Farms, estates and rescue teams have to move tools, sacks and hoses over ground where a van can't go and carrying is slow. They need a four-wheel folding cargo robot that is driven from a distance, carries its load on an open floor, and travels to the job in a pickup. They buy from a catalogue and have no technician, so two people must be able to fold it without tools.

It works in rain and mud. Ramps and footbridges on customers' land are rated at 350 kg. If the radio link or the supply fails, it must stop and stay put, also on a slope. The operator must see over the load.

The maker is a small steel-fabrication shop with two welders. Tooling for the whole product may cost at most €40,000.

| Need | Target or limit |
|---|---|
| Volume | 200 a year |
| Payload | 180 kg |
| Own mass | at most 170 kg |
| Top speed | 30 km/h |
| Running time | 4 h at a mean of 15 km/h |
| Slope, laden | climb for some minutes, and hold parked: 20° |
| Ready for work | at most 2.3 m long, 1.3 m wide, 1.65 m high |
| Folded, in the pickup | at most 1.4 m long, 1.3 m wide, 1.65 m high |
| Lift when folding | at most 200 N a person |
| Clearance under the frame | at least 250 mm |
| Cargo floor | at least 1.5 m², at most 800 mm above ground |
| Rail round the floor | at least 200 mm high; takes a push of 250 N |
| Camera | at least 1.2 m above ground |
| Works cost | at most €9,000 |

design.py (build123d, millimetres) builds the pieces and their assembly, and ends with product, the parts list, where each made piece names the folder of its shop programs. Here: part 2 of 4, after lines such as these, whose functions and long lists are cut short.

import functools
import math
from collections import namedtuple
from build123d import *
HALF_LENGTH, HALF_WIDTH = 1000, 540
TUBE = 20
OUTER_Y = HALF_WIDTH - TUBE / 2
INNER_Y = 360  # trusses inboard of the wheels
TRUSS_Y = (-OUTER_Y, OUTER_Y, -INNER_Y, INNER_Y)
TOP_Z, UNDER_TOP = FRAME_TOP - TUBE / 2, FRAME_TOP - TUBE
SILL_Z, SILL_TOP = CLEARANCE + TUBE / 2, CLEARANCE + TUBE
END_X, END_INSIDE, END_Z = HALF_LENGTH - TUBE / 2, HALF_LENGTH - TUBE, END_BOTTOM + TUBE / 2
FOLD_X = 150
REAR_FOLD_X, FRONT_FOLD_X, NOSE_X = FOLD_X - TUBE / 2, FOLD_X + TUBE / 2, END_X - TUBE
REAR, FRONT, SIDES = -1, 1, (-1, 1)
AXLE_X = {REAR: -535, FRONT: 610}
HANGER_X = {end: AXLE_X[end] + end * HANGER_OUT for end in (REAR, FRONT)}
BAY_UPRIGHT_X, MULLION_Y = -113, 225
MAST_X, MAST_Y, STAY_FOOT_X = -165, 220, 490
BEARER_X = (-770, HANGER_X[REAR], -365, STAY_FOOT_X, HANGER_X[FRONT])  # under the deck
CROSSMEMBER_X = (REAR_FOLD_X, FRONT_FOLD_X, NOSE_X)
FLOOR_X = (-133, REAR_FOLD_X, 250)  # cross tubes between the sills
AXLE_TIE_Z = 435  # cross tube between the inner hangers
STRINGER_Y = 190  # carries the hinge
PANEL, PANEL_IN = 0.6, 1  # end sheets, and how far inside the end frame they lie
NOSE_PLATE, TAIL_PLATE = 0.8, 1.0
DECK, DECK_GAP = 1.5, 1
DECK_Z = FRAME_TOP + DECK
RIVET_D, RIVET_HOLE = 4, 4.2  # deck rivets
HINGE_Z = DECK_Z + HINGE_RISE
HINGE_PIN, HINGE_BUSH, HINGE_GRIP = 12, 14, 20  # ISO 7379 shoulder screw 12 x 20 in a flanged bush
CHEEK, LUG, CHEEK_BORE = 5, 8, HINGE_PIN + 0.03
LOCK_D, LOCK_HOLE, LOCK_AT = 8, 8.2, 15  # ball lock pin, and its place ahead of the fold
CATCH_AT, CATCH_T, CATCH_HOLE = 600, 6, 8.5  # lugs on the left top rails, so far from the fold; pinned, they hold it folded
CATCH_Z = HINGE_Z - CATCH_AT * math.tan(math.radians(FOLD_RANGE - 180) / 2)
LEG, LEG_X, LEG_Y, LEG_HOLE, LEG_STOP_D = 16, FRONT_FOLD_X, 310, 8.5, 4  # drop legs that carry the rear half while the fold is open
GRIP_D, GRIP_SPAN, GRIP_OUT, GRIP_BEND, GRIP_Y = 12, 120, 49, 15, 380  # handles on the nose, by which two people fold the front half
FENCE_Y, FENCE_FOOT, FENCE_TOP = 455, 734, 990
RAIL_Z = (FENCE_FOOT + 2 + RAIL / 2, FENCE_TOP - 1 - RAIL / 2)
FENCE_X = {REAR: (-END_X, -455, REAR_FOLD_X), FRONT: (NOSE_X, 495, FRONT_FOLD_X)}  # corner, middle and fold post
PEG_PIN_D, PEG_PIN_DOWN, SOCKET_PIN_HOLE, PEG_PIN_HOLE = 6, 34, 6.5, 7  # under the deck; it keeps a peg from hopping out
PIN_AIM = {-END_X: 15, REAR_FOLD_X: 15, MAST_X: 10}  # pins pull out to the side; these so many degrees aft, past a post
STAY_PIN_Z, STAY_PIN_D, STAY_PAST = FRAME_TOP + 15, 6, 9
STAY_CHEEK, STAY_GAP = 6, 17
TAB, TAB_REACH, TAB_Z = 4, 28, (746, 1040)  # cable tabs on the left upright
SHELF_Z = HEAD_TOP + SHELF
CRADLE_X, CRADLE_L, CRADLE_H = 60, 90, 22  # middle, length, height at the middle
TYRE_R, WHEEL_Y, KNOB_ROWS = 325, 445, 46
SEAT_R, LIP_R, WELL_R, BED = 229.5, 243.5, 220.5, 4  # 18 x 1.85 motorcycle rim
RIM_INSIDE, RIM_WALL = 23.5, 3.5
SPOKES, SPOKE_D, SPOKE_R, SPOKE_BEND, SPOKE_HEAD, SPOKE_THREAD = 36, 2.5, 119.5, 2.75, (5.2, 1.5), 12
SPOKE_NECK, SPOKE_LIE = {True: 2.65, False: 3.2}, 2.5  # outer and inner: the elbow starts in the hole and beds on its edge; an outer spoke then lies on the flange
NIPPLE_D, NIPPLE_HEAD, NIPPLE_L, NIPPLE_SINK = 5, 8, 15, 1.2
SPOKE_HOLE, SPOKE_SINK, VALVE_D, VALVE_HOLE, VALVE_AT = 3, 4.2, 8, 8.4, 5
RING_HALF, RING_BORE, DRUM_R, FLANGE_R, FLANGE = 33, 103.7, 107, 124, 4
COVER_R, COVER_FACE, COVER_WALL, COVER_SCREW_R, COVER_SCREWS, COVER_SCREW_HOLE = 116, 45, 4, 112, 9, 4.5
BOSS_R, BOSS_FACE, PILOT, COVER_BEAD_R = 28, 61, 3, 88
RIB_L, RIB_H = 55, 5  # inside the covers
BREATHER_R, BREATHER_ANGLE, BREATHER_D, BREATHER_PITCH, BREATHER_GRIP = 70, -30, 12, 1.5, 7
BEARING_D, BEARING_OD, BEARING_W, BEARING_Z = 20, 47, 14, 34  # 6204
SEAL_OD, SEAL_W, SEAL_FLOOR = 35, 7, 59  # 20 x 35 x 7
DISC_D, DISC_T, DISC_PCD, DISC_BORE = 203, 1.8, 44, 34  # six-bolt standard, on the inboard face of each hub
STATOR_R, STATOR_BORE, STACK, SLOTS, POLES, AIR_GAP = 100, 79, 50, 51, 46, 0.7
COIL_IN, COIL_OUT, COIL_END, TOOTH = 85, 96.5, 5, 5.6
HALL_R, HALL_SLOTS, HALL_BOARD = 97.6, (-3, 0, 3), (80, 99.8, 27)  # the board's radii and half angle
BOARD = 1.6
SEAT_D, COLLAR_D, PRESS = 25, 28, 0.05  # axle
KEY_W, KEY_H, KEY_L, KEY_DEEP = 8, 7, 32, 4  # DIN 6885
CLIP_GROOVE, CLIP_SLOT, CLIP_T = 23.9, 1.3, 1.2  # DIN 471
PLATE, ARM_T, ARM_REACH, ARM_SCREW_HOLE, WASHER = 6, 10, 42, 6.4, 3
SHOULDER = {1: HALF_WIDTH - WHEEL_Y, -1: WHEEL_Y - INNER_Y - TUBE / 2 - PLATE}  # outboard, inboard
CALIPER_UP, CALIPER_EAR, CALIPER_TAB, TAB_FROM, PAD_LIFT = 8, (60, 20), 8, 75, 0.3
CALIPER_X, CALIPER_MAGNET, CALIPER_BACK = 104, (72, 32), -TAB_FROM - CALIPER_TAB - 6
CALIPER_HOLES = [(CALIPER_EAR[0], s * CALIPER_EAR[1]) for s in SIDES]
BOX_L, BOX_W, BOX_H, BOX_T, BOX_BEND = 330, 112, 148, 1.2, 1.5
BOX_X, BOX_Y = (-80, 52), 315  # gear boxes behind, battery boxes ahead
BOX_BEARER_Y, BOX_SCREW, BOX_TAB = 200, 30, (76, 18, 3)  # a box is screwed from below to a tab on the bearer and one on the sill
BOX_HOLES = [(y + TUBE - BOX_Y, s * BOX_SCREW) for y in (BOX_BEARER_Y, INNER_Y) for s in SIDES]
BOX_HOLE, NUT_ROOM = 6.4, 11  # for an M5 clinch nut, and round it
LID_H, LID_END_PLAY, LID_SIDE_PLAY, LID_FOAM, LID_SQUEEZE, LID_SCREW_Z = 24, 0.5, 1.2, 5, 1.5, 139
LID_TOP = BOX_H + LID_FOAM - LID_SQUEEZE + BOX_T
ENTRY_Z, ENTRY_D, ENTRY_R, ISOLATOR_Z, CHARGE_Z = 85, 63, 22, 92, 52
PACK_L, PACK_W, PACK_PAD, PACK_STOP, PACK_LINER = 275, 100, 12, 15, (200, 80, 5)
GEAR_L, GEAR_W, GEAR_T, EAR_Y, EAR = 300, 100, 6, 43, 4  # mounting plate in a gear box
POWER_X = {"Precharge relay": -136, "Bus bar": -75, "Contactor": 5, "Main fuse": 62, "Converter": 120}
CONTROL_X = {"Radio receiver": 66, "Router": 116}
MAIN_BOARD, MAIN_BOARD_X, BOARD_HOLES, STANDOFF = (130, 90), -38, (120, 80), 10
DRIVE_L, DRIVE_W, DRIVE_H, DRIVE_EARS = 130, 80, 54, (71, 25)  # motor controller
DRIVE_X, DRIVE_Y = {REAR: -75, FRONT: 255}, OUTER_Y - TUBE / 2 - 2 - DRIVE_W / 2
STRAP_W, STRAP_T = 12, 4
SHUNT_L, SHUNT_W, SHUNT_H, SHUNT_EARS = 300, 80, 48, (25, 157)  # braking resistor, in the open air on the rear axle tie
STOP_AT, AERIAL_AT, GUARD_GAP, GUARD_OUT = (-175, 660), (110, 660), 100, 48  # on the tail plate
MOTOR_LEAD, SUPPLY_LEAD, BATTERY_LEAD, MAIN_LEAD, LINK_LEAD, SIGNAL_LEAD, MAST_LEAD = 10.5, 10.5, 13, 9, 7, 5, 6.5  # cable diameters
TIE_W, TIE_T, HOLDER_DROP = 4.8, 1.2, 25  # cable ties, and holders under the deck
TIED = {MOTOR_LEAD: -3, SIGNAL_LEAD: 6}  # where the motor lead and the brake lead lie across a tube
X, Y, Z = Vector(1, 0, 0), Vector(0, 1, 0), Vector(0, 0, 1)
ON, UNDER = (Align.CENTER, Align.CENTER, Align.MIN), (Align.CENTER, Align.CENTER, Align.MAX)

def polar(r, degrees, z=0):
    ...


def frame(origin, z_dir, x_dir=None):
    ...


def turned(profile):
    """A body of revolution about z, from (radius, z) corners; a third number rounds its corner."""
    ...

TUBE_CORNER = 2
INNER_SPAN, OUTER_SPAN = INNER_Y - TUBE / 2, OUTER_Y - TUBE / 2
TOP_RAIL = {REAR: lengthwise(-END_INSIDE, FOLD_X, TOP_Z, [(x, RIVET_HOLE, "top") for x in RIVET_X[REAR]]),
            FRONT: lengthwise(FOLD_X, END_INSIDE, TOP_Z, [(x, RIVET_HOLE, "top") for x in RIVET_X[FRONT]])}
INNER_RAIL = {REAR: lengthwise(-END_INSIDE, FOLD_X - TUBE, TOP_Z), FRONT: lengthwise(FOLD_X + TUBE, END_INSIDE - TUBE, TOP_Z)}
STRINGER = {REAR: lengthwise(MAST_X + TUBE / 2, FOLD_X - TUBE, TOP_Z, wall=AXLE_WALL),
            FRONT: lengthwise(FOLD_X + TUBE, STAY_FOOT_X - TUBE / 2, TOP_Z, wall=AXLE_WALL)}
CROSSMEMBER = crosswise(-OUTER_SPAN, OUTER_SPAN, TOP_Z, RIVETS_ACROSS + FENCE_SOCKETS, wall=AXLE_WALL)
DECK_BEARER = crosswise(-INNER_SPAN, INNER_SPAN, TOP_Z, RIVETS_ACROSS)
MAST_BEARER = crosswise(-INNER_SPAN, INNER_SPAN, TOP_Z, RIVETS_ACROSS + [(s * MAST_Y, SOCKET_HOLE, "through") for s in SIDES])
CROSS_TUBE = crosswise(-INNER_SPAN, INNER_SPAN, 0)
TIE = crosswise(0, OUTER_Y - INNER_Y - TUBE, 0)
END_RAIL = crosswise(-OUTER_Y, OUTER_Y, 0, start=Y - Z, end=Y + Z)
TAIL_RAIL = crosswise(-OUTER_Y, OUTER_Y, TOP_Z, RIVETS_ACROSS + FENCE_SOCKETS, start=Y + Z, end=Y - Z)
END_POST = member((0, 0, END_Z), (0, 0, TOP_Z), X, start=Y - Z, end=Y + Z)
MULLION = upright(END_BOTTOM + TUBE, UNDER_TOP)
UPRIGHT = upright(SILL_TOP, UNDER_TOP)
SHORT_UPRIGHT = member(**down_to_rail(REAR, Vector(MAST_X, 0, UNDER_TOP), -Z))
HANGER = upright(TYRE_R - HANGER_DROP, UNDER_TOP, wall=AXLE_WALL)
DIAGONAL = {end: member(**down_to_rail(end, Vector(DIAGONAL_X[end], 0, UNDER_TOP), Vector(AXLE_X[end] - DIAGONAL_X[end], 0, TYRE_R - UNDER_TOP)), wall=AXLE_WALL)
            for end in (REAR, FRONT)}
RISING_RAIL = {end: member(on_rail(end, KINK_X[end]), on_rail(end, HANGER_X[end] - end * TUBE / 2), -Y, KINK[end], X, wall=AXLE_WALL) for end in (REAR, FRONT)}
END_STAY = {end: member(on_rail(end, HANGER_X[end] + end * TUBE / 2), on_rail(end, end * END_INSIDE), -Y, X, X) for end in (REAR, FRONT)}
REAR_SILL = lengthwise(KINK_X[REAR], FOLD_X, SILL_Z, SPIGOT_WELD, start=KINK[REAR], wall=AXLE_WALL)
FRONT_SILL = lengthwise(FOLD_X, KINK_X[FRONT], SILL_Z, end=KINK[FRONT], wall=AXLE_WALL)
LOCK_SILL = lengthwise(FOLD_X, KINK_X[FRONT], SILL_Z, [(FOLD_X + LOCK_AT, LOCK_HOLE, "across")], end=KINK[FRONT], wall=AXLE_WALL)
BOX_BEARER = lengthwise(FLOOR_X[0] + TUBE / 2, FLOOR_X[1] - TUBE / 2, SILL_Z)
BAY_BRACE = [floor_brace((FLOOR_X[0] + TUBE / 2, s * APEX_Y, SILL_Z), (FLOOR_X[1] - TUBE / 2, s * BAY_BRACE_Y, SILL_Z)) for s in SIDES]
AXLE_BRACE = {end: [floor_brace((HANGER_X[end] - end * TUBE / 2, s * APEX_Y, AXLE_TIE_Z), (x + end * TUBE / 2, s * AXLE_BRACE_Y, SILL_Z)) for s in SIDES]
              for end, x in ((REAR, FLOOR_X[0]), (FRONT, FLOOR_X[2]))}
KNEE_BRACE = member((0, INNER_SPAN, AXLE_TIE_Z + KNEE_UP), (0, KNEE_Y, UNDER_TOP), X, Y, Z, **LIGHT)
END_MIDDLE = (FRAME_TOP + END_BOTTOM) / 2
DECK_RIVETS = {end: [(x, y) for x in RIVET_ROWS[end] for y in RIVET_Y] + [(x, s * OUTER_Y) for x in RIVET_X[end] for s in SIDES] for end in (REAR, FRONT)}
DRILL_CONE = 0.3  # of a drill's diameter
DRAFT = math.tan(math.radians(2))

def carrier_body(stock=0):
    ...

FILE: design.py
HUB_KEYWAY = SEAT_D / 2 + KEY_H - KEY_DEEP + 0.3


def make_stator_carrier():
    with BuildPart() as carrier:
        add(carrier_body())
        Box(2 * HUB_KEYWAY, KEY_W, 4 * STACK, mode=Mode.SUBTRACT)
    return carrier.part


def make_stator():
    with BuildPart() as core:
        with BuildSketch():
            Circle(COIL_IN - 1)
            with PolarLocations((COIL_IN + STATOR_R) / 2 - 1, SLOTS, start_angle=180 / SLOTS):
                Rectangle(STATOR_R - COIL_IN + 3, TOOTH)
            with PolarLocations(STATOR_R - 1, SLOTS, start_angle=180 / SLOTS):  # tooth tips
                Rectangle(4, 8)
            Circle(STATOR_R, mode=Mode.INTERSECT)
            Circle(STATOR_BORE, mode=Mode.SUBTRACT)
        extrude(amount=STACK / 2, both=True)
    return core.part


def make_winding():
    with BuildPart() as coil:
        with BuildSketch(Plane.YZ.offset(COIL_IN)):
            RectangleRounded(10.2, STACK + 2 * COIL_END, 4)
            Rectangle(TOOTH, STACK, mode=Mode.SUBTRACT)
        extrude(amount=COIL_OUT - COIL_IN)
    with BuildPart() as winding:
        with PolarLocations(0, SLOTS, start_angle=180 / SLOTS):
            add(coil.part)
        add(turned([(COIL_IN - 5, -STACK / 2 - COIL_END + 1), (COIL_IN + 1, -STACK / 2 - COIL_END + 1), (COIL_IN + 1, -STACK / 2 - 1), (COIL_IN - 5, -STACK / 2 - 1)]))  # phase links
    return winding.part


def make_magnets():
    with BuildPart() as magnets:
        with BuildSketch():
            Circle(RING_BORE - 0.03)
            Circle(STATOR_R + AIR_GAP, mode=Mode.SUBTRACT)
            with PolarLocations(STATOR_R + AIR_GAP, POLES):  # gaps between the poles
                Rectangle(4, 1, mode=Mode.SUBTRACT)
        extrude(amount=STACK / 2, both=True)
    return magnets.part


HALL_Z = -STACK / 2 - COIL_END  # the board lies on the coil ends
HALL_ANGLES = [k * 360 / SLOTS for k in HALL_SLOTS]
HALL_LEG_R, HALL_LEG_PITCH = HALL_R + 0.2, 1.27


def make_hall_sensor():
    """In a slot's mouth, with its three legs up to the board."""
    with BuildPart() as sensor:
        with Locations((HALL_R + 0.6, 0, 2 - STACK / 2)):
            Box(1.5, 4, 3)
        with Locations((HALL_LEG_R, 0, HALL_Z - BOARD - 0.8)):
            with GridLocations(0, HALL_LEG_PITCH, 1, 3):
                Box(0.4, 0.5, COIL_END + BOARD + 1.8, align=ON)
    return sensor.part


def make_hall_board():
    inner, outer, half = HALL_BOARD
    with BuildPart() as board:
        with BuildSketch():
            with BuildLine():
                ThreePointArc(polar(outer, -half), polar(outer, 0), polar(outer, half))
                Line(polar(outer, half), polar(inner, half))
                ThreePointArc(polar(inner, half), polar(inner, 0), polar(inner, -half))
                Line(polar(inner, -half), polar(outer, -half))
            make_face()
            with Locations(*[Rot(Z=a) * Pos(X=HALL_LEG_R) for a in HALL_ANGLES]):
                with GridLocations(0, HALL_LEG_PITCH, 1, 3):
                    Circle(0.375, mode=Mode.SUBTRACT)
        extrude(amount=BOARD)
    return board.part


COVER_SCREW_AT = [polar(COVER_SCREW_R, 5 + k * 360 / COVER_SCREWS) for k in range(COVER_SCREWS)]
SPOKE_PITCH = 360 / SPOKES
SPOKE_HOLES = {way: [polar(SPOKE_R, (2 * k + (way < 0)) * SPOKE_PITCH) for k in range(SPOKES // 2)] for way in SIDES}
RING_HALF_PROFILE = [(RING_BORE, RING_HALF - 0.5), (RING_BORE + 0.5, RING_HALF), (FLANGE_R - 0.5, RING_HALF), (FLANGE_R, RING_HALF - 0.5), (FLANGE_R, RING_HALF - FLANGE), (DRUM_R, RING_HALF - FLANGE)]
FLIP = Rot(180, 0, 0)  # the inboard cover and what it holds


def make_rotor_ring():
    with BuildPart() as ring:
        add(turned([*RING_HALF_PROFILE, *[(r, -z) for r, z in RING_HALF_PROFILE[::-1]]]))
        for way in SIDES:
            with Locations((0, 0, way * (RING_HALF - FLANGE / 2))):
                with Locations(*SPOKE_HOLES[way]):
                    Cylinder(SPOKE_HOLE / 2, FLANGE, mode=Mode.SUBTRACT)
                    with Locations(frame(Z * way * FLANGE / 2, Z * way)):
                        Cone(SPOKE_HOLE / 2, SPOKE_SINK / 2, (SPOKE_SINK - SPOKE_HOLE) / 2, align=UNDER, mode=Mode.SUBTRACT)
                with Locations(*[(p.X, way * p.Y) for p in COVER_SCREW_AT]):  # M4
                    Cylinder(2, FLANGE, mode=Mode.SUBTRACT)
    return ring.part


COVER_PILOT_R, COVER_INSIDE = RING_BORE - 0.08, COVER_FACE - COVER_WALL
COVER_TOP, COVER_FLAT_R = BOSS_FACE + DISC_T, 96.5
BEARING_SEAT_R = (BEARING_OD - 0.02) / 2  # N7, with retaining compound for when the hub is hot
COVER_BORES = [(BEARING_SEAT_R + 0.5, BEARING_Z), (BEARING_SEAT_R, BEARING_Z + 1), (BEARING_SEAT_R, BEARING_Z + BEARING_W), (SEAL_OD / 2 + 0.4, BEARING_Z + BEARING_W),
               (SEAL_OD / 2, BEARING_Z + BEARING_W + 1), (SEAL_OD / 2, SEAL_FLOOR), (BEARING_D / 2 + 1, SEAL_FLOOR), (BEARING_D / 2 + 1, COVER_TOP)]
COVER_RIM = [(COVER_PILOT_R - 0.5, RING_HALF - PILOT), (COVER_PILOT_R, RING_HALF - PILOT + 0.5), (COVER_PILOT_R, RING_HALF), (COVER_R, RING_HALF)]
DISC_SCREW_AT = [polar(DISC_PCD / 2, 60 * k) for k in range(6)]
BREATHER_AT = polar(BREATHER_R, BREATHER_ANGLE, COVER_FACE)
DISC_TAP, DISC_DRILL, DISC_PILOT_R = 9.2, 10.5, DISC_BORE / 2 - 0.1


def cover_body(stock=0):
    """With stock on the machined faces it is the casting, which parts at the flange."""
    back, boss = RING_HALF + FLANGE, BEARING_OD / 2 + 6
    if stock:
        bores = [(BEARING_OD / 2 - stock, BEARING_Z - stock), (BEARING_OD / 2 - stock - 0.5, BEARING_Z + BEARING_W - stock, 2), (SEAL_OD / 2 - stock, BEARING_Z + BEARING_W - stock),
                 (SEAL_OD / 2 - stock - 0.4, SEAL_FLOOR - stock, 2), (BEARING_D / 2 + 1 - stock, SEAL_FLOOR - stock), (BEARING_D / 2 + 0.7 - stock, COVER_TOP + stock),
                 (BOSS_R - DRAFT * (DISC_T + stock), COVER_TOP + stock)]
        rim = [(COVER_PILOT_R + stock, RING_HALF - PILOT - stock), (COVER_PILOT_R + stock + 0.2, RING_HALF - stock, 1.5), (COVER_R + stock, RING_HALF - stock), (COVER_R + stock - 0.2, back)]
    else:
        bores = [*COVER_BORES, (DISC_PILOT_R, COVER_TOP), (DISC_PILOT_R, BOSS_FACE), (BOSS_R, BOSS_FACE)]
        rim = [*COVER_RIM, (COVER_R, back)]
    bead = [(COVER_BEAD_R + r, COVER_FACE + z, 2) for r, z in ((-3.5, 0), (-1.2, 1.2), (1.2, 1.2), (3.5, 0))]
    outside = [(BOSS_R + DRAFT * (BOSS_FACE - COVER_FACE), COVER_FACE, 5), *bead, (COVER_FLAT_R, COVER_FACE, 10), (COVER_FLAT_R + 10, back, 2)]
    inside = [(101.2 + DRAFT * stock, RING_HALF - PILOT - stock), (101, back - 1, 4), (COVER_FLAT_R - 2, COVER_INSIDE, 6), (boss + DRAFT * (COVER_INSIDE - BEARING_Z), COVER_INSIDE, 3)]
    with BuildPart() as body:
        add(turned([*bores, *outside, *rim[::-1], *inside, (boss - DRAFT * stock, BEARING_Z - stock)]))
        with BuildPart(mode=Mode.PRIVATE) as rib:  # runs out into the face
            with BuildSketch(Plane.YZ.offset(boss - 1)) as section:
                with Locations((0, COVER_INSIDE)):
                    Trapezoid(4, RIB_H, 86, rotation=180, align=(Align.CENTER, Align.MIN))
                    Rectangle(12, 1, align=(Align.CENTER, Align.MIN))
                fillet([corner for corner in section.vertices() if abs(corner.X) < 3 and corner.Y == COVER_INSIDE], 2)
            extrude(amount=RIB_L)
            split(bisect_by=Plane((boss + RIB_L - 5, 0, COVER_INSIDE), z_dir=(-RIB_H, 0, RIB_L - 15)))
        with PolarLocations(0, 6):
            add(rib.part)
        with Locations(BREATHER_AT):  # boss for the breather's thread
            add(turned([(0, -1), (15, -1), (15, -COVER_WALL), (10.5, -COVER_WALL, 2), (10, -BREATHER_GRIP), (0, -BREATHER_GRIP)]))
    return body.part


def make_hub_cover():
    """Its flange is sealed to the ring with silicone"""
    with BuildPart() as cover:
        add(cover_body())
        with Locations(*[p + Z * (RING_HALF + FLANGE) for p in COVER_SCREW_AT]):
            Cylinder(COVER_SCREW_HOLE / 2, 2 * FLANGE + 1, mode=Mode.SUBTRACT)
        with Locations(BREATHER_AT):  # M12 x 1.5
            Cylinder(BREATHER_D / 2, BREATHER_GRIP, align=UNDER, mode=Mode.SUBTRACT)
        with Locations(*[p + Z * BOSS_FACE for p in DISC_SCREW_AT]):  # M5, for a six-bolt disc
            add(turned([(0, 0), (2.5, 0), (2.5, -DISC_TAP), (2.1, -DISC_TAP), (2.1, -DISC_DRILL), (0, -DISC_DRILL - DRILL_CONE * 4.2)]), mode=Mode.SUBTRACT)
    return cover.part


def make_breather():
    """Membrane vent: the hub breathes through it, and not through its seals."""
    r = BREATHER_D / 2
    with BuildPart() as plug:
        add(turned([(0, -BREATHER_GRIP), (r - 0.8, -BREATHER_GRIP), (r, 0.8 - BREATHER_GRIP), (r, 0), (11, 0), (11, 1), (0, 1)]))
        with BuildSketch():
            RegularPolygon(9.5, 6, major_radius=False)
        extrude(amount=6)
    return plug.part


def make_brake_disc():
    """Plain, so that mud finds no hold in it."""
    with BuildPart() as disc:
        with BuildSketch():
            Circle(DISC_D / 2)
            Circle(DISC_BORE / 2, mode=Mode.SUBTRACT)
            with Locations(*DISC_SCREW_AT):
                Circle(2.65, mode=Mode.SUBTRACT)
        extrude(amount=DISC_T)
    return disc.part


def make_caliper():
    """Spring-applied caliper in the wheel's frame, x from the axle."""
    (reach, half), (magnet_d, magnet_l), jaw = CALIPER_EAR, CALIPER_MAGNET, -COVER_FACE - 5
    with BuildPart() as caliper:
        with BuildSketch(Plane.XY.offset(jaw)):
            with Locations((CALIPER_X, 0)):
                RectangleRounded(40, 56, 10)
        extrude(amount=CALIPER_BACK - jaw)
        with BuildSketch(Plane.XY.offset(CALIPER_BACK)):
            with Locations((reach + 14, 0)):
                RectangleRounded(44, 2 * half + 16, 6)
            with Locations(*CALIPER_HOLES):
                Circle(3.3, mode=Mode.SUBTRACT)
        extrude(amount=6)
        with Locations((CALIPER_X, 0, CALIPER_BACK)):  # springs and release magnet
            Cylinder(magnet_d / 2, magnet_l, align=UNDER)
        with BuildSketch(Plane.XY.offset(CALIPER_BACK - magnet_l)):  # cam lever of the hand release
            with Locations((CALIPER_X + 35, 0)):
                SlotCenterToCenter(70, 14)
        extrude(amount=-4)
        with Locations((0, 0, -BOSS_FACE - DISC_T / 2)):  # the pads, released
            Box(DISC_D + 6, DISC_D, DISC_T + 2 * PAD_LIFT, mode=Mode.SUBTRACT)
    return caliper.part


# ================================================================ spokes, rim and tyre
RIM_HALF = [(WELL_R - BED, 9), (SEAT_R - 4, 17.5), (SEAT_R - 3, RIM_INSIDE + 1.5), (SEAT_R - 0.5, RIM_INSIDE + RIM_WALL), (LIP_R - 5, RIM_INSIDE + RIM_WALL),
            (LIP_R - 2, RIM_INSIDE + 5.5), (LIP_R, RIM_INSIDE + 5), (LIP_R, RIM_INSIDE + 2), (LIP_R - 3.5, RIM_INSIDE), (SEAT_R, RIM_INSIDE), (SEAT_R, 16), (WELL_R, 7.5)]
RIM_SECTION = [*RIM_HALF, *[(r, -z) for r, z in RIM_HALF[::-1]]]
Spoke = namedtuple("Spoke", "bend leg")


def spoke_shape(outer):
    """Laced one cross. Its neck runs along z through the flange, then it bends toward x, at the rim."""
    reach = (polar(WELL_R, 2 * SPOKE_PITCH) - X * SPOKE_R).length
    ahead, up = reach - SPOKE_BEND - SPOKE_LIE * outer, (FLANGE - RING_HALF if outer else RING_HALF) - SPOKE_NECK[outer]
    leg = math.sqrt(ahead**2 + up**2 - SPOKE_BEND**2)
    return Spoke(90 - math.degrees(math.atan2(up, ahead) - math.atan2(SPOKE_BEND, leg)), leg - NIPPLE_SINK)


SPOKE = {outer: spoke_shape(outer) for outer in (True, False)}


def spoke_tip(outer):
    """Where the spoke ends, looking along it: the nipple's seat."""
    bend = math.radians(SPOKE[outer].bend)
    way = Vector(math.sin(bend), 0, math.cos(bend))
    return frame(Vector(SPOKE_LIE * outer + SPOKE_BEND * (1 - math.cos(bend)), 0, SPOKE_NECK[outer] + SPOKE_BEND * math.sin(bend)) + way * SPOKE[outer].leg, way, Y)


def lacing(outer):
    """Outer spokes lie outside the flange and lead; inner spokes lie inside it and trail."""
    places = []
    for way in SIDES:
        for hole in SPOKE_HOLES[way][outer::2]:
            rim = hole.rotate(Axis.Z, (2 if outer else -2) * SPOKE_PITCH) * (WELL_R / SPOKE_R)
            places.append(frame(hole + Z * way * (RING_HALF - FLANGE * outer), Z * (way if outer else -way), rim - hole))
    return places


NIPPLE_AT = [place * spoke_tip(outer) for outer in (True, False) for place in lacing(outer)]
NIPPLE_CONE = DRILL_CONE * (NIPPLE_HEAD - NIPPLE_D)


def spoke(outer):
    bend, leg = SPOKE[outer]
    with BuildPart() as wire:
        with BuildLine(Plane.XZ) as path:
            neck = Line((0, 0), (0, SPOKE_NECK[outer]))
            elbow = JernArc(neck @ 1, neck % 1, SPOKE_BEND, -min(bend, 90))
            if outer:  # set over the flange's edge when the wheel is laced
                lying = Line(elbow @ 1, elbow @ 1 + X * SPOKE_LIE)
                elbow = JernArc(lying @ 1, lying % 1, SPOKE_BEND, 90 - bend)
            Line(elbow @ 1, elbow @ 1 + (elbow % 1) * leg)
        with BuildSketch():
            Circle(SPOKE_D / 2)
        sweep(path=path.line)
        Cylinder(SPOKE_HEAD[0] / 2, SPOKE_HEAD[1], align=UNDER)
    return wire.part


def make_outer_spoke():
    return spoke(True)


def make_inner_spoke():
    return spoke(False)


def make_nipple():
    r, head = NIPPLE_D / 2 - 0.1, NIPPLE_HEAD / 2 - 0.3
    seat = lambda radius: 2 * DRILL_CONE * (radius - NIPPLE_HEAD / 2)
    return turned([(SPOKE_D / 2, 0.6), (head - 0.8, 0.6), (head, 0.2), (head, seat(head)), (r, seat(r)), (r - 0.2, -NIPPLE_L),
                   (SPOKE_D / 2 + 0.15, -NIPPLE_L), (SPOKE_D / 2 + 0.15, 2 - SPOKE_THREAD), (SPOKE_D / 2, 2 - SPOKE_THREAD)])


def make_rim():
    hole = turned([(0, 8), (NIPPLE_HEAD / 2, 8), (NIPPLE_HEAD / 2, 0), (NIPPLE_D / 2, -NIPPLE_CONE), (NIPPLE_D / 2, -10), (0, -10)])
    with BuildPart() as rim:
        add(turned(RIM_SECTION))
        with Locations(*NIPPLE_AT):
            add(hole, mode=Mode.SUBTRACT)
        with Locations(frame(polar(WELL_R, VALVE_AT), polar(1, VALVE_AT))):
            Cylinder(VALVE_HOLE / 2, 4 * BED, mode=Mode.SUBTRACT)
    return rim.part


def make_rim_band():
    """Lies over the nipples' heads"""
    with BuildPart() as band:
        add(turned([(WELL_R + 1.2, -8.6), (WELL_R + 2.4, -9.7), (WELL_R + 2.4, 9.7), (WELL_R + 1.2, 8.6)]))
        with Locations(frame(polar(WELL_R, VALVE_AT), polar(1, VALVE_AT))):
            Cylinder(VALVE_HOLE / 2, 4 * BED, mode=Mode.SUBTRACT)
    return band.part


CROWN_R, CARCASS = TYRE_R - 12, 5


def tyre_room(inset):
    """The section inside the carcass, so much smaller all round."""
    bead, crown = RIM_INSIDE - 7 - inset, CROWN_R - CARCASS - inset
    with BuildSketch(mode=Mode.PRIVATE) as room:
        with BuildLine():
            Polyline((LIP_R + 3, -bead - 4), (SEAT_R + inset, -bead), (SEAT_R + inset, bead), (LIP_R + 3, bead + 4))
            for s in SIDES:
                ThreePointArc((LIP_R + 3, s * (bead + 4)), (274, s * (40 - inset)), (296 - inset, s * (34 - inset)))
            ThreePointArc((296 - inset, inset - 34), (crown, 0), (296 - inset, 34 - inset))
        make_face()
    return room.sketch


def make_tyre():
    with BuildPart() as knob:
        with BuildSketch(Plane.YZ.offset(-16)):
            Rectangle(23, 20)
        extrude(amount=16, taper=9)
    with BuildPart() as tyre:
        with BuildSketch(Plane.XZ):
            with BuildLine():
                Line((SEAT_R, -RIM_INSIDE), (SEAT_R, RIM_INSIDE))
                for s in SIDES:
                    Polyline((SEAT_R, s * RIM_INSIDE), (LIP_R - 3.5, s * RIM_INSIDE), (LIP_R, s * (RIM_INSIDE + 2)), (LIP_R + 2, s * 31))
                    ThreePointArc((LIP_R + 2, s * 31), (274, s * 45), (299, s * 38))
                ThreePointArc((299, -38), (CROWN_R, 0), (299, 38))
            make_face()
            with Locations((LIP_R + 11, -37.5), (LIP_R + 11, 37.5)):  # a rib round each bead
                Circle(2.5)
            add(tyre_room(0), mode=Mode.SUBTRACT)
        revolve(axis=Axis.Z)
        # Each row has two shoulder knobs; one middle knob and a pair take turns between them
        rows = [[(TYRE_R, 0, 0), (309, -46, -42), (309, 46, 42)], [(323.5, -16, -12), (323.5, 16, 12), (306, -49, -50), (306, 49, 50)]]
        with Locations(*[Rot(0, 0, -90 + k * 360 / KNOB_ROWS) * Location((r, 0, z), (0, -lean, 0)) for k in range(KNOB_ROWS) for r, z, lean in rows[k % 2]]):
            add(knob.part)
    return tyre.part


def make_inner_tube():
    """With its valve"""
    with BuildPart() as inner:
        with BuildSketch(Plane.XZ):
            add(tyre_room(0))
            add(tyre_room(1.5), mode=Mode.SUBTRACT)
        revolve(axis=Axis.Z)
        with Locations(frame(polar(SEAT_R + 1, VALVE_AT), polar(-1, VALVE_AT))):
            Cylinder(VALVE_D / 2, 40, align=ON)
    return inner.part


# ================================================================ bay boxes
RELIEF, CORNER_GAP = 1, 0.2
LID_L, LID_W = BOX_L + 2 * (BOX_T + LID_END_PLAY), BOX_W + 2 * (BOX_T + LID_SIDE_PLAY)
CLINCH_HOLES = [(end, LID_SCREW_Z, 5.4) for end in SIDES]  # a hole in an end wall is (end, z, diameter)
BATTERY_BOX_HOLES = CLINCH_HOLES + [(-1, ENTRY_Z, 25.3)]
CONTROL_BOX_HOLES = CLINCH_HOLES + [(-1, ENTRY_Z, ENTRY_D)]
POWER_BOX_HOLES = CONTROL_BOX_HOLES + [(1, ISOLATOR_Z, 22.3), (1, CHARGE_Z, 16.2)]
LID_HOLES = [(end, LID_TOP - LID_SCREW_Z, 5) for end in SIDES]


def end_view(span, height, inset=0):
    """The outline of a floor with two walls bent up from it, or with inset the room between them."""
    with BuildSketch(mode=Mode.PRIVATE) as view:
        with Locations((0, inset)):
            Rectangle(span - 2 * inset, height, align=(Align.CENTER, Align.MIN))
        fillet(view.vertices().group_by(Axis.Y)[0], BOX_BEND + BOX_T - inset)
    return view.sketch


def channel(span, height):
    return end_view(span, height) - end_view(span, height, BOX_T)


def bay_box(end_holes):
    """Floor and end walls in one; the long sides are welded on."""
    with BuildPart() as box:
        extrude(Plane.XZ * channel(BOX_L, BOX_H), amount=BOX_W / 2 - BOX_T, both=True)
        for end, z, d in end_holes:
            with Locations((end * BOX_L / 2, 0, z)):
                Cylinder(d / 2, 4 * BOX_T, rotation=(0, 90, 0), mode=Mode.SUBTRACT)
        with Locations(*BOX_HOLES):
            Cylinder(BOX_HOLE / 2, 4 * BOX_T, mode=Mode.SUBTRACT)
    return box.part


def make_battery_box():
    return bay_box(BATTERY_BOX_HOLES)


def make_control_box():
    return bay_box(CONTROL_BOX_HOLES)


def make_power_box():
    return bay_box(POWER_BOX_HOLES)


def make_box_side():
    with BuildPart() as side:
        extrude(end_view(BOX_L, BOX_H), amount=BOX_T, dir=Z)
    return side.part


def make_box_lid():
    """Upside down, with four walls bent up from z = 0; the long walls close the corners."""
    free = BOX_BEND + BOX_T + RELIEF
    with BuildPart() as lid:
        extrude(Plane.XZ * channel(LID_L, LID_H), amount=LID_W / 2 - free, both=True)
        extrude(Plane.YZ * channel(LID_W, LID_H), amount=LID_L / 2 - free, both=True)
        with Locations(*[(0, s * (LID_W - BOX_T) / 2, free) for s in SIDES]):
            Box(LID_L, BOX_T, LID_H - free, align=ON)
        with Locations(*[(s * (LID_L - BOX_T) / 2, 0, free) for s in SIDES]):
            Box(BOX_T, LID_W - 2 * BOX_T - 2 * CORNER_GAP, LID_H - free, align=ON)
        for end, z, d in LID_HOLES:
            with Locations((end * LID_L / 2, 0, z)):
                Cylinder(d / 2, 4 * BOX_T, rotation=(0, 90, 0), mode=Mode.SUBTRACT)
    return lid.part


def make_lid_foam():
    """Soft closed-cell foam, squeezed 30%: it seals on the box's rim and holds the pack down"""
    with BuildPart() as foam:
        Box(BOX_L, BOX_W, LID_FOAM, align=ON)
    return foam.part


def make_pack_pad():
    with BuildPart() as pad:
        Box(BOX_L - 8, BOX_W - 6, PACK_PAD, align=ON)
        with Locations(*BOX_HOLES):
            Cylinder(PACK_PAD / 2, 4 * PACK_PAD, mode=Mode.SUBTRACT)
    return pad.part


PACK_Z, PACK_GAP = BOX_T + PACK_PAD, BOX_L - 2 * BOX_T - PACK_L - PACK_STOP  # the gap at the inboard end takes the plug and a hand
PACK_X = (PACK_GAP - PACK_STOP) / 2


def make_pack_stop():
    """One stands behind the pack, and one lies in the gap before it."""
    with BuildPart() as stop:
        Box(PACK_GAP, PACK_W, PACK_STOP, align=ON)
    return stop.part


def make_pack_liner():
    with BuildPart() as liner:
        Box(*PACK_LINER, align=ON)
    return liner.part


def make_battery_pack():
    with BuildPart() as pack:
        Box(PACK_L, PACK_W, BOX_H - PACK_Z, align=ON)
        fillet(pack.edges().filter_by(Axis.X), 6)
        with Locations((0, 0, BOX_H - PACK_Z)):  # a lifting strap over its middle, with room for the fingers under it
            Box(50, PACK_W, 24, align=UNDER, mode=Mode.SUBTRACT)
            Box(50, 20, 2, align=UNDER)
    return pack.part


BOARD_POSTS = [(sx * BOARD_HOLES[0] / 2, sy * BOARD_HOLES[1] / 2) for sx in (-1, 0, 1) for sy in SIDES]
POST_HOLES = [(MAIN_BOARD_X + x, y) for x, y in BOARD_POSTS]


def ear_holes(units):
    return [(x, s * EAR_Y) for x in units.values() for s in SIDES]


def gear_plate(units, posts=()):
    with BuildPart() as plate:
        with BuildSketch():
            RectangleRounded(GEAR_L, GEAR_W, 5)
            with Locations(*BOX_HOLES):
                Circle(NUT_ROOM / 2, mode=Mode.SUBTRACT)
            with Locations(*ear_holes(units)):  # M4
                Circle(2, mode=Mode.SUBTRACT)
            for post in posts:  # M3
                with Locations(post):
                    Circle(1.5, mode=Mode.SUBTRACT)
        extrude(amount=GEAR_T)
    return plate.part


def make_power_plate():
    return gear_plate(POWER_X)


def make_control_plate():
    return gear_plate(CONTROL_X, POST_HOLES)


def make_control_board():
    with BuildPart() as board:
        with BuildSketch():
            RectangleRounded(*MAIN_BOARD, 3)
            with Locations(*BOARD_POSTS):
                Circle(1.6, mode=Mode.SUBTRACT)
        extrude(amount=BOARD)
    return board.part


Unit = namedtuple("Unit", "width height studs fins", defaults=((), 0))
POLES_ACROSS = [(0, -15), (0, 15)]
UNITS = {"Bus bar": Unit(76, 40, [(-25, y) for y in (-27, -9, 9, 27)] + [(25, y) for y in (-24, 0, 24)]), "Precharge relay": Unit(28, 26, POLES_ACROSS), "Contactor": Unit(56, 60, POLES_ACROSS),
         "Main fuse": Unit(50, 22, [(x, y) for x in (-17, 0, 17) for y in (-24, 24)]), "Converter": Unit(58, 32, fins=6), "Radio receiver": Unit(22, 12), "Router": Unit(66, 28)}
STUD = 12


def gear_unit(name):
    """A bought unit that stands on two ears, with terminal studs or cooling fins on top"""
    width, height, studs, fins = UNITS[name]
    with BuildPart() as unit:
        with BuildSketch():
            SlotCenterToCenter(2 * EAR_Y, 12, rotation=90)
            with Locations((0, -EAR_Y), (0, EAR_Y)):
                Circle(2.25, mode=Mode.SUBTRACT)
        extrude(amount=EAR + 0.5)
        with BuildSketch():
            RectangleRounded(width, 2 * EAR_Y - 12, 4)
        extrude(amount=height)
        for x, y in studs:
            with Locations((x, y, height)):
                Cylinder(6, 4, align=ON)
                Cylinder(3, STUD, align=ON)
        if fins:
            with Locations((0, 0, height)):
                with GridLocations(width / (fins + 1), 0, fins, 1):
                    Box(3, 2 * EAR_Y, 14, mode=Mode.SUBTRACT)
    return unit.part


def make_bus_bar():
    return gear_unit("Bus bar")


def make_precharge_relay():
    return gear_unit("Precharge relay")


def make_contactor():
    return gear_unit("Contactor")


def make_main_fuse():
    return gear_unit("Main fuse")


def make_converter():
    return gear_unit("Converter")


def make_radio_receiver():
    return gear_unit("Radio receiver")


def make_router():
    return gear_unit("Router")


def make_shunt_regulator():
    """Finned resistor along y, with its chopper; it stands on two ears."""
    with BuildPart() as shunt:
        with BuildSketch(Plane.XZ):
            Rectangle(SHUNT_W, SHUNT_H, align=(Align.CENTER, Align.MIN))
            with Locations((0, SHUNT_H)):
                with GridLocations(9, 0, 8, 1):
                    Rectangle(6, SHUNT_H, mode=Mode.SUBTRACT)
        extrude(amount=SHUNT_L / 2, both=True)
        Box(SHUNT_W - 14, 2 * SHUNT_EARS[1] + 12, 2, align=ON)
        with GridLocations(2 * SHUNT_EARS[0], 2 * SHUNT_EARS[1], 2, 2):
            Cylinder(2.25, 6, mode=Mode.SUBTRACT)
    return shunt.part


DRIVE_PLUGS = (-48, -24, 0, 24, 48)  # along the inboard face: brake, motor, bus in, bus out and supply
DRIVE_PLUG_L = 16


def make_motor_controller():
    """Finned case that hangs under z = 0, its plugs toward -y."""
    with BuildPart() as case:
        with BuildSketch(Plane.YZ) as section:
            Rectangle(DRIVE_W, DRIVE_H, align=(Align.CENTER, Align.MAX))
            fillet(section.vertices().group_by(Axis.Y)[0], 4)
            with Locations((0, -DRIVE_H)):
                with GridLocations(8, 0, 8, 1):
                    Rectangle(4, 10, mode=Mode.SUBTRACT)
        extrude(amount=DRIVE_L / 2, both=True)
        Box(2 * DRIVE_EARS[0] + 12, DRIVE_W - 14, 2, align=UNDER)
        with GridLocations(2 * DRIVE_EARS[0], 2 * DRIVE_EARS[1], 2, 2):
            Cylinder(2.25, 6, mode=Mode.SUBTRACT)
        with Locations(*[frame((x, -DRIVE_W / 2, -DRIVE_H / 2), -Y) for x in DRIVE_PLUGS]):
            Cylinder(8, DRIVE_PLUG_L, align=ON)
    return case.part


# ================================================================ panel fittings: they seat on z = 0, their threads point to -z
def make_battery_socket():
    """With the lead's plug in it"""
    return turned([(0, -18), (12.5, -18), (12.5, 0), (17, 0), (17, 4), (15, 4), (15, 28), (9, 36), (0, 36)])


ENTRY_WAYS = [Vector(0, 0, 0)] + [polar(ENTRY_R, 22.5 + 45 * k) for k in range(8)]
CONTROL_WAYS = {0: LINK_LEAD, **dict.fromkeys((1, 2, 3, 4, 5), SIGNAL_LEAD)}
POWER_WAYS = {0: LINK_LEAD, **dict.fromkeys((2, 3, 4), BATTERY_LEAD), **dict.fromkeys((5, 6, 7, 8), SUPPLY_LEAD)}


def cable_entry(leads):
    r = ENTRY_D / 2
    with BuildPart() as entry:
        add(turned([(0, 5), (r + 3, 5), (r + 4, 0), (r, 0), (r, -BOX_T), (r + 1.2, -BOX_T), (r - 1, -6), (0, -6)]))
        for way, d in leads.items():
            with Locations(ENTRY_WAYS[way]):
                Cylinder(d / 2, 20, mode=Mode.SUBTRACT)
    return entry.part


def make_control_entry():
    return cable_entry(CONTROL_WAYS)


def make_power_entry():
    return cable_entry(POWER_WAYS)


def make_mast_socket():
    """A post with sealed contacts, off which the rain runs"""
    return turned([(0, -16), (8, -16), (8, 0), (11, 0), (11, 3), (7, 3), (7, 15.5), (5.5, 17), (0, 17)])


PLUG_DROP = TAB_Z[0] - DECK_Z


def make_mast_plug():
    """A bell that comes down over the post as the mast is set down, and floats in its shank"""
    mouth = PLUG_DROP - 4.5
    return turned([(0, -14), (8, -14), (8, 0), (11, 0), (11, mouth), (9, mouth), (7.2, mouth - 2), (7.2, 4), (0, 4)])

def make_cable_grommet():
    return turned([(4, -2), (9.2, -2), (9.2, 0), (8.1, 0), (8.1, TAB), (11, TAB), (11, TAB + 2.5), (4, TAB + 2.5)])


def make_charge_socket():
    return turned([(0, -14), (8, -14), (8, 0), (11, 0), (11, 3), (9, 3), (9, 11), (0, 11)])


def make_aerial():
    return turned([(0, -12), (8, -12), (8, 0), (27, 0), (27, 8), (22, 15), (0, 15)])


ISOLATOR_STUDS = [(x, y) for y in (-9, 9) for x in (-11, 11)]  # packs' side above, load side below


def make_isolator():
    """Two poles. Its body lies behind the wall, its nut in front."""
    with BuildPart() as switch:
        add(turned([(0, -14), (11, -14), (11, 0), (21, 0), (21, 34), (0, 34)]))
        with Locations((0, 0, -14)):
            Box(18, 6, 20, align=UNDER)
        with Locations(*[(x, y, 34) for x, y in ISOLATOR_STUDS]):
            Cylinder(4, 12, align=ON)
    return switch.part


STOP_TRAVEL = 5


def make_stop_button():
    return turned([(0, -13), (11, -13), (11, 0), (14.75, 0), (14.75, 10), (13.75, 11), (9.15, 11), (9.15, 5), (0, 5)])


def make_stop_head():
    with BuildPart() as head:
        add(turned([(0, 5 + STOP_TRAVEL), (9, 5 + STOP_TRAVEL), (9, 20), (20, 20), (20, 39), (0, 39)]))
        fillet(head.edges().group_by(Axis.Z)[-1].filter_by(GeomType.CIRCLE), 9)
    return head.part


def make_stop_nut():
    with BuildPart() as nut:
        add(washer(22, 29, 6))
        with PolarLocations(14.5, 12):
            Cylinder(1.45, 6, align=ON, mode=Mode.SUBTRACT)
    return nut.part


def make_stop_contacts():
    """Potted in their case, with the lead"""
    with BuildPart() as contacts:
        with BuildSketch(Plane.XY.offset(-13)):
            RectangleRounded(32, 40, 6)
        extrude(amount=-34)
        with Locations((0, 0, -47)):
            Cylinder(5, 8, align=UNDER)
    return contacts.part


# ================================================================ standard parts
def hex_nut(d, flats, height, collar=0):
    with BuildPart() as nut:
        with BuildSketch():
            RegularPolygon(flats / 2, 6, major_radius=False)
        extrude(amount=height)
        if collar:
            Cylinder(flats * 0.47, height + collar, align=ON)
        Cylinder(d / 2, 4 * (height + collar), mode=Mode.SUBTRACT)
    return nut.part


def washer(bore, outside, thickness):
    return turned([(bore / 2, 0), (outside / 2, 0), (outside / 2, thickness), (bore / 2, thickness)])


def button_screw(d, length):
    head, height, key = {3: (5.7, 1.65, 2), 4: (7.6, 2.2, 2.5), 5: (9.5, 2.75, 3), 6: (10.5, 3.3, 4)}[d]
    with BuildPart() as screw:
        add(turned([(0, -length), (0.4 * d, -length), (d / 2, 0.1 * d - length), (d / 2, 0), (head / 2, 0), (head / 2, 0.2 * height), (0.4 * head, 0.65 * height), (0.25 * head, height), (0, height)]))
        with BuildSketch(Plane.XY.offset(height)):
            RegularPolygon(key / 2, 6, major_radius=False)
        extrude(amount=-0.6 * height, mode=Mode.SUBTRACT)
    return screw.part


def make_pinch_screw():
    with BuildPart() as screw:
        add(turned([(0, -30), (2.4, -30), (3, -29.4), (3, 0), (5, 0), (5, 5.4), (4.5, 6), (0, 6)]))
        with BuildSketch(Plane.XY.offset(6)):
            RegularPolygon(2.5, 6, major_radius=False)
        extrude(amount=-3.3, mode=Mode.SUBTRACT)
    return screw.part


def make_spring_pin():
    return turned([(1.2, -11), (1.6, -11), (LEG_STOP_D / 2, -10.2), (LEG_STOP_D / 2, 10.2), (1.6, 11), (1.2, 11)])


def make_hinge_pin():
    with BuildPart() as pin:
        add(turned([(0, -16), (5, -16), (5, -3), (4, -3), (4, 0), (HINGE_PIN / 2 - 0.01, 0), (HINGE_PIN / 2 - 0.01, HINGE_GRIP), (9, HINGE_GRIP), (9, HINGE_GRIP + 8), (0, HINGE_GRIP + 8)]))
        with BuildSketch(Plane.XY.offset(HINGE_GRIP + 8)):
            RegularPolygon(3, 6, major_radius=False)
        extrude(amount=-4.9, mode=Mode.SUBTRACT)
    return pin.part


def make_hinge_bush():
    bore, outside = HINGE_PIN / 2 + 0.03, HINGE_BUSH / 2
    return turned([(bore, -LUG), (outside - 0.4, -LUG), (outside, 0.8 - LUG), (outside, 0), (10, 0), (10, 1), (bore, 1)])


def detent_pin(d, grip):
    """Its shoulder seats on z = 0; the sprung ball is drawn pressed in."""
    with BuildPart() as pin:
        add(turned([(0, -grip - d), (0.35 * d, -grip - d), (d / 2, -grip - 0.85 * d), (d / 2, 0), (d / 2 + 2, 0), (d / 2 + 2, 2.5), (d / 2, 2.5), (d / 2, 11), (0, 11)]))
        with Locations((0, 0, 19)):
            Torus(11.6, 0.9, rotation=(90, 0, 0))
    return pin.part


def make_lock_pin():
    """Its shoulder seats on z = 0; the two balls, which only its button frees, are drawn pressed in."""
    r, tip = LOCK_D / 2, -TUBE - LOCK_D
    with BuildPart() as pin:
        add(turned([(0, tip), (r - 1.2, tip), (r, tip + 1.2), (r, 0), (6, 0), (6, 2.5), (r, 2.5), (r, 21.5), (0, 21.5)]))
        with BuildSketch(Plane.XY.offset(2.5)), Locations((12.5, 0)):
            SlotOverall(40, 15)
        extrude(amount=15)
    return pin.part


def make_stay_pin():
    return detent_pin(STAY_PIN_D, 30)


def make_peg_pin():
    return detent_pin(PEG_PIN_D, 20)


def make_thumb_screw():
    return turned([(0, -30), (3, -30), (3, 0), (6.5, 0), (6.5, 0.5), (9, 2), (9, 12), (6.5, 14), (6.5, 20), (4.5, 21), (4.5, 26), (10, 28), (10, 35), (9, 36), (0, 36)])


RIVET_MANDREL = 2.45


def set_rivet(wall):
    """As set through the deck and a tube's wall."""
    bore, back, r = RIVET_MANDREL / 2, -DECK - wall, RIVET_D / 2
    with BuildPart() as rivet:
        with BuildSketch(Plane.XZ):
            with BuildLine():
                Polyline((4.2, 0.59), (4.2, 0), (r, 0), (r, back))
                Spline((r, back), (2.9, back - 1.6), (2.16, back - RIVET_D), tangents=((1, 0), (-0.2, -1)))  # swollen by the mandrel
                Polyline((2.16, back - RIVET_D), (bore, back - RIVET_D), (bore, 1.7))
                ThreePointArc((bore, 1.7), (2.69, 1.39), (4.2, 0.59))
            make_face()
        revolve(axis=Axis.Z)
    return rivet.part


def rivet_mandrel(wall):
    tail = -DECK - wall - RIVET_D
    return turned([(0, 0.5), (RIVET_MANDREL / 2, 0.5), (RIVET_MANDREL / 2, tail), (1.84, tail), (1.84, tail - 0.9), (1.1, tail - 1.6), (0, tail - 1.6)])


def make_cable_tie():
    """Drawn shut round a frame tube along x, and the two leads on its +z face."""
    with BuildSketch() as inside:
        RectangleRounded(TUBE, TUBE, TUBE_CORNER)
        for d, y in TIED.items():
            with Locations((y, (TUBE + d) / 2)):
                Circle(d / 2 + 0.2)
        Polygon((-9.9, 8.6), (9.9, 8.6), (8.2, 14), (0.9, 19), (-8.2, 16.6), align=None)
    band = offset(inside.sketch, TIE_T)
    with BuildPart() as tie:
        with BuildSketch(Plane.YZ):
            add(band)
            with Locations((TUBE / 2 + 3, 0)):  # the ratchet head
                Rectangle(5, 7)
            add(inside.sketch, mode=Mode.SUBTRACT)
        extrude(amount=TIE_W / 2, both=True)
    return tie.part


def make_cable_holder():
    """Hangs under z = 0; its tie is drawn shut round a lead along x."""
    with BuildPart() as holder:
        with BuildSketch(Plane.YZ):
            Rectangle(8, HOLDER_DROP, align=(Align.CENTER, Align.MAX))
            with Locations((0, -HOLDER_DROP)):
                Circle(SUPPLY_LEAD / 2 + 0.2 + TIE_T)
                Circle(SUPPLY_LEAD / 2 + 0.2, mode=Mode.SUBTRACT)
        extrude(amount=TIE_W / 2, both=True)
        Box(25, 25, 2, align=UNDER)
    return holder.part


def clinch_nut(d, shank, outside):
    return turned([(d / 2, -0.9), (shank / 2, -0.9), (shank / 2, 0), (outside / 2, 0), (outside / 2, 2), (d / 2, 2)])


def make_insert():
    return turned([(2.5, 0), (3, 0), (3, -8), (2.5, -8)])


def make_standoff():
    with BuildPart() as standoff:
        with BuildSketch():
            RegularPolygon(2.75, 6, major_radius=False)
        extrude(amount=STANDOFF)
        Cylinder(1.5, GEAR_T - 0.5, align=UNDER)
        with Locations((0, 0, STANDOFF)):
            Cylinder(1.5, 6, align=UNDER, mode=Mode.SUBTRACT)
    return standoff.part


def make_bearing_inner():
    return washer(BEARING_D, 28.6, BEARING_W)


def make_bearing_outer():
    return turned([(14.35, 0.3), (20, 0.3), (20, 0), (BEARING_OD / 2, 0), (BEARING_OD / 2, BEARING_W), (20, BEARING_W), (20, BEARING_W - 0.3), (14.35, BEARING_W - 0.3)])


def make_shaft_seal():
    r, out = BEARING_D / 2, SEAL_OD / 2
    return turned([(r + 1.5, 0), (out, 0), (out, SEAL_W - 0.7), (out - 0.5, SEAL_W), (out - 2, SEAL_W), (out - 2, 2), (r + 2.2, 2), (r + 2.4, SEAL_W - 0.4),
                   (r + 1.6, SEAL_W - 0.4), (r, 5), (r + 1.4, 2)])


def make_key():
    with BuildPart() as key:
        with BuildSketch():
            SlotOverall(KEY_L, KEY_W)
        extrude(amount=KEY_H)
    return key.part


def make_circlip():
    with BuildPart() as clip:
        with BuildSketch():
            with Locations((0, 0.6)):
                Circle(CLIP_GROOVE / 2 + 2.4)
            with Locations((0, -CLIP_GROOVE / 2 - 1)):
                Rectangle(12.2, 6)
            Circle(CLIP_GROOVE / 2, mode=Mode.SUBTRACT)
            Rectangle(4.2, CLIP_GROOVE, align=(Align.CENTER, Align.MAX), mode=Mode.SUBTRACT)
        extrude(amount=CLIP_T)
    return clip.part


# ================================================================ where each copy stands
ENDS = (REAR, FRONT)
CORNERS = [(end, s) for end in ENDS for s in SIDES]  # rear right, rear left, front right, front left
WHEELS = [frame((AXLE_X[end], s * WHEEL_Y, TYRE_R), Y * s, -X * s) for end, s in CORNERS]
WHEEL_NAMES = ["rear right wheel", "rear left wheel", "front right wheel", "front left wheel"]
BOXES = [frame((x, s * BOX_Y, SILL_TOP), Z, Y * s) for x in BOX_X for s in SIDES]  # control, power, two batteries
CONTROL_BOX, POWER_BOX, BATTERY_BOXES = BOXES[0], BOXES[1], BOXES[2:]
CONTROL_GEAR, POWER_GEAR = (box * Pos(Z=BOX_T + GEAR_T) for box in BOXES[:2])
DRIVES = [frame((DRIVE_X[end], s * DRIVE_Y, UNDER_TOP), Z, X * s) for end, s in CORNERS]
CALIPERS = [frame((AXLE_X[end], s * WHEEL_Y, TYRE_R + CALIPER_UP), Y * s, X * end) for end, s in CORNERS]
SHUNT = Pos(HANGER_X[REAR], 0, AXLE_TIE_Z + TUBE / 2 + STRAP_T)
CRADLE = Pos(CRADLE_X, 0, SHELF_Z)
STOP, AERIAL = (frame((-HALF_LENGTH - TAIL_PLATE, *at), -X, -Y) for at in (STOP_AT, AERIAL_AT))
FENCE_MIDDLE = sum(RAIL_Z) / 2
FOLD_POSTS, MIDDLE_POSTS = ([(FENCE_X[end][k], s * FENCE_Y) for end, s in CORNERS] for k in (2, 1))
MIDDLE_POSTS += [(FENCE_X[end][0], 0) for end in ENDS]
FENCE_POSTS = FOLD_POSTS + MIDDLE_POSTS
CORNER_POSTS = [(FENCE_X[end][0], s * FENCE_Y) for end, s in CORNERS]
MAST_FEET = [(MAST_X, s * MAST_Y) for s in SIDES]


def moved(t, xs=(0,), ys=(0,), zs=(0,)):
    return [Pos(x, y, z) * t.place for x in xs for z in zs for y in ys]


def both(y):
    return (-y, y)


def on_each(parents, *places):
    return [parent * place for parent in parents for place in places]


def in_truss(x, y, z, end):
    """A plate that stands in a truss's plane, its x toward that end."""
    return frame((x, y, z), -Y * end, X * end)


def on_wall(box, end, z, inward=0):
    """Looking out of a box's end wall."""
    return box * frame((end * (BOX_L / 2 - inward), 0, z), X * end, Y)


def dropouts(out):
    """On both ends of each axle, so far beyond its shoulder, looking outward."""
    return [frame((AXLE_X[end], s * (WHEEL_Y + way * (SHOULDER[way] + out)), TYRE_R), Y * s * way, X * end) for end, s in CORNERS for way in (1, -1)]


def at_axle_ends(out):
    """Plates that stand there, in the planes of their trusses."""
    return [in_truss(*place.position, end) for place, (end, _) in zip(dropouts(out), [corner for corner in CORNERS for _ in SIDES])]


def at_sockets(spots, z):
    """With x along the cross hole, the way that its pin pulls out."""
    return [frame((x, y, z), Z, polar(1, math.copysign(90 + PIN_AIM.get(x, 0), y))) for x, y in spots]


PINNED = CORNER_POSTS + FOLD_POSTS + MAST_FEET
ARMS = at_axle_ends(PLATE + ARM_T / 2)
TIE_Y = (-OUTER_SPAN, INNER_Y + TUBE / 2)
FENCE_RAILS = dict(ys=both(FENCE_Y), zs=RAIL_Z)
COVERS = on_each(WHEELS, Location(), FLIP)
DISCS = on_each(WHEELS, FLIP * Pos(Z=BOSS_FACE))
ENTRIES = [on_wall(box, -1, ENTRY_Z) * Rot(Z=180) for box in BOXES]
MAIN_BOARD_AT = CONTROL_GEAR * Pos(MAIN_BOARD_X, 0, STANDOFF)
RIVETS, CROSSMEMBER_RIVETS = ([Pos(x, y, DECK_Z) for end in ENDS for x, y in DECK_RIVETS[end] if (x in CROSSMEMBER_X) == thick] for thick in (False, True))


def along_inner(end, s, share):
    """So far up a diagonal of an inner truss, looking inboard, with y toward its upper side."""
    place = Plane(DIAGONAL[end].place)
    return frame(place.origin + place.x_dir * DIAGONAL[end].length * share + Y * s * INNER_Y, -Y * s, place.x_dir * -s * end)


MOTOR_TIES = {(end, s): [along_inner(end, s, share) for share in (0.4, 0.7)] for end, s in CORNERS}
FOLD_LEAD_Y = (-5, 30, 130)  # supply of the front right and front left controllers, and their bus
HOLDERS = {REAR: [(x, y) for x in (-670, -460, -290) for y in (STOP_AT[0], AERIAL_AT[0])] + [(FOLD_X - 115, y) for y in FOLD_LEAD_Y],
           FRONT: [(FOLD_X + 102, y) for y in FOLD_LEAD_Y]}
PLACES = {
    "Rear top rail": moved(TOP_RAIL[REAR], ys=both(OUTER_Y)),
    "Front top rail": moved(TOP_RAIL[FRONT], ys=both(OUTER_Y)),
    "Rear inner rail": moved(INNER_RAIL[REAR], ys=both(INNER_Y)),
    "Front inner rail": moved(INNER_RAIL[FRONT], ys=both(INNER_Y)),
    "Rear stringer": moved(STRINGER[REAR], ys=both(STRINGER_Y)),
    "Front stringer": moved(STRINGER[FRONT], ys=both(STRINGER_Y)),
    "Crossmember": moved(CROSSMEMBER, CROSSMEMBER_X),
    "Deck bearer": moved(DECK_BEARER, BEARER_X),
    "Mast bearer": moved(MAST_BEARER, [MAST_X]),
    "Cross tube": moved(CROSS_TUBE, FLOOR_X, zs=[SILL_Z]) + moved(CROSS_TUBE, HANGER_X.values(), zs=[AXLE_TIE_Z]),
    "Tie": moved(TIE, FLOOR_X, TIE_Y, [SILL_Z]) + moved(TIE, HANGER_X.values(), TIE_Y, [TOP_Z]),
    "End rail": moved(END_RAIL, both(END_X), zs=[END_Z]) + [Pos(END_X, 0, TOP_Z) * Rot(0, 180, 0) * END_RAIL.place],
    "Tail rail": moved(TAIL_RAIL, [-END_X]),
    "End post": [Pos(end * END_X, s * OUTER_Y) * Rot(0, 0, 90 + 90 * s) * END_POST.place for end, s in CORNERS],
    "Mullion": moved(MULLION, both(END_X), both(MULLION_Y)),
    "Upright": moved(UPRIGHT, (BAY_UPRIGHT_X, REAR_FOLD_X), both(OUTER_Y)) + moved(UPRIGHT, (REAR_FOLD_X, FRONT_FOLD_X), both(INNER_Y)),
    "Short upright": moved(SHORT_UPRIGHT, ys=both(INNER_Y)),
    "Hanger": moved(HANGER, HANGER_X.values(), TRUSS_Y),
    "Rear diagonal": moved(DIAGONAL[REAR], ys=TRUSS_Y),
    "Front diagonal": moved(DIAGONAL[FRONT], ys=TRUSS_Y),
    "Rear rising rail": moved(RISING_RAIL[REAR], ys=TRUSS_Y),
    "Front rising rail": moved(RISING_RAIL[FRONT], ys=TRUSS_Y),
    "Rear end stay": moved(END_STAY[REAR], ys=both(OUTER_Y)),
    "Front end stay": moved(END_STAY[FRONT], ys=TRUSS_Y),
    "Rear sill": moved(REAR_SILL, ys=TRUSS_Y),
    "Front sill": moved(FRONT_SILL, ys=both(OUTER_Y)),
    "Lock sill": moved(LOCK_SILL, ys=both(INNER_Y)),
    "Box bearer": moved(BOX_BEARER, ys=both(BOX_BEARER_Y)),
    "Bay brace": [brace.place for brace in BAY_BRACE],
    "Rear floor brace": [brace.place for brace in AXLE_BRACE[REAR]],
    "Front floor brace": [brace.place for brace in AXLE_BRACE[FRONT]],
    "Knee brace": [Pos(X=x) * Rot(Z=turn) * KNEE_BRACE.place for x in HANGER_X.values() for turn in (180, 0)],
    "End sheet": [frame((end * (END_INSIDE + PANEL_IN), s * (OUTER_SPAN + MULLION_Y + TUBE / 2) / 2, END_MIDDLE), X * end, Y * end) for end, s in CORNERS],
    "Nose plate": [frame((HALF_LENGTH, 0, END_MIDDLE), X, Y)],
    "Tail plate": [frame((-HALF_LENGTH, 0, END_MIDDLE), -X, -Y)],
    "Stop guard": [in_truss(-HALF_LENGTH - TAIL_PLATE, STOP_AT[0] + dy, END_MIDDLE, REAR) for dy in both(GUARD_GAP / 2)],
    "Grip": [frame((HALF_LENGTH, y, END_Z), X, Y) for y in (-GRIP_Y - GRIP_SPAN, GRIP_Y)],
    "Axle plate": at_axle_ends(PLATE / 2),
    "Caliper tab": on_each(CALIPERS, Pos(Z=-TAB_FROM - CALIPER_TAB)),
    "Controller strap": [frame((DRIVE_X[end] + dx, s * (OUTER_Y + INNER_Y) / 2, UNDER_TOP), Z, X * s) for end, s in CORNERS for dx in both(DRIVE_EARS[0])],
    "Shunt strap": [SHUNT * Location((0, y, -STRAP_T), (0, 0, 90)) for y in both(SHUNT_EARS[1])],
    "Box tab": [frame((x, s * (y + TUBE), SILL_TOP - BOX_TAB[2]), Z, X * s) for x in BOX_X for s in SIDES for y in (BOX_BEARER_Y, INNER_Y)],
    "Catch lug": [in_truss(FOLD_X + end * CATCH_AT, OUTER_Y + dy, CATCH_Z, end) for end, across in ((REAR, both((TUBE - CATCH_T) / 2)), (FRONT, [0])) for dy in across],
    "Hinge cheek": [in_truss(FOLD_X, y + dy, HINGE_Z, REAR) for y in both(STRINGER_Y) for dy in both((HINGE_GRIP - CHEEK) / 2)],
    "Hinge lug": [in_truss(FOLD_X, s * (STRINGER_Y - 0.5), HINGE_Z, FRONT) for s in SIDES],
    "Stay cheek": [in_truss(STAY_FOOT_X, y + dy, STAY_PIN_Z, FRONT) for y in both(MAST_Y) for dy in both((STAY_GAP + STAY_CHEEK) / 2)],
    "Spigot": [frame((FOLD_X, y, SILL_Z), X, Z) for y in TRUSS_Y],
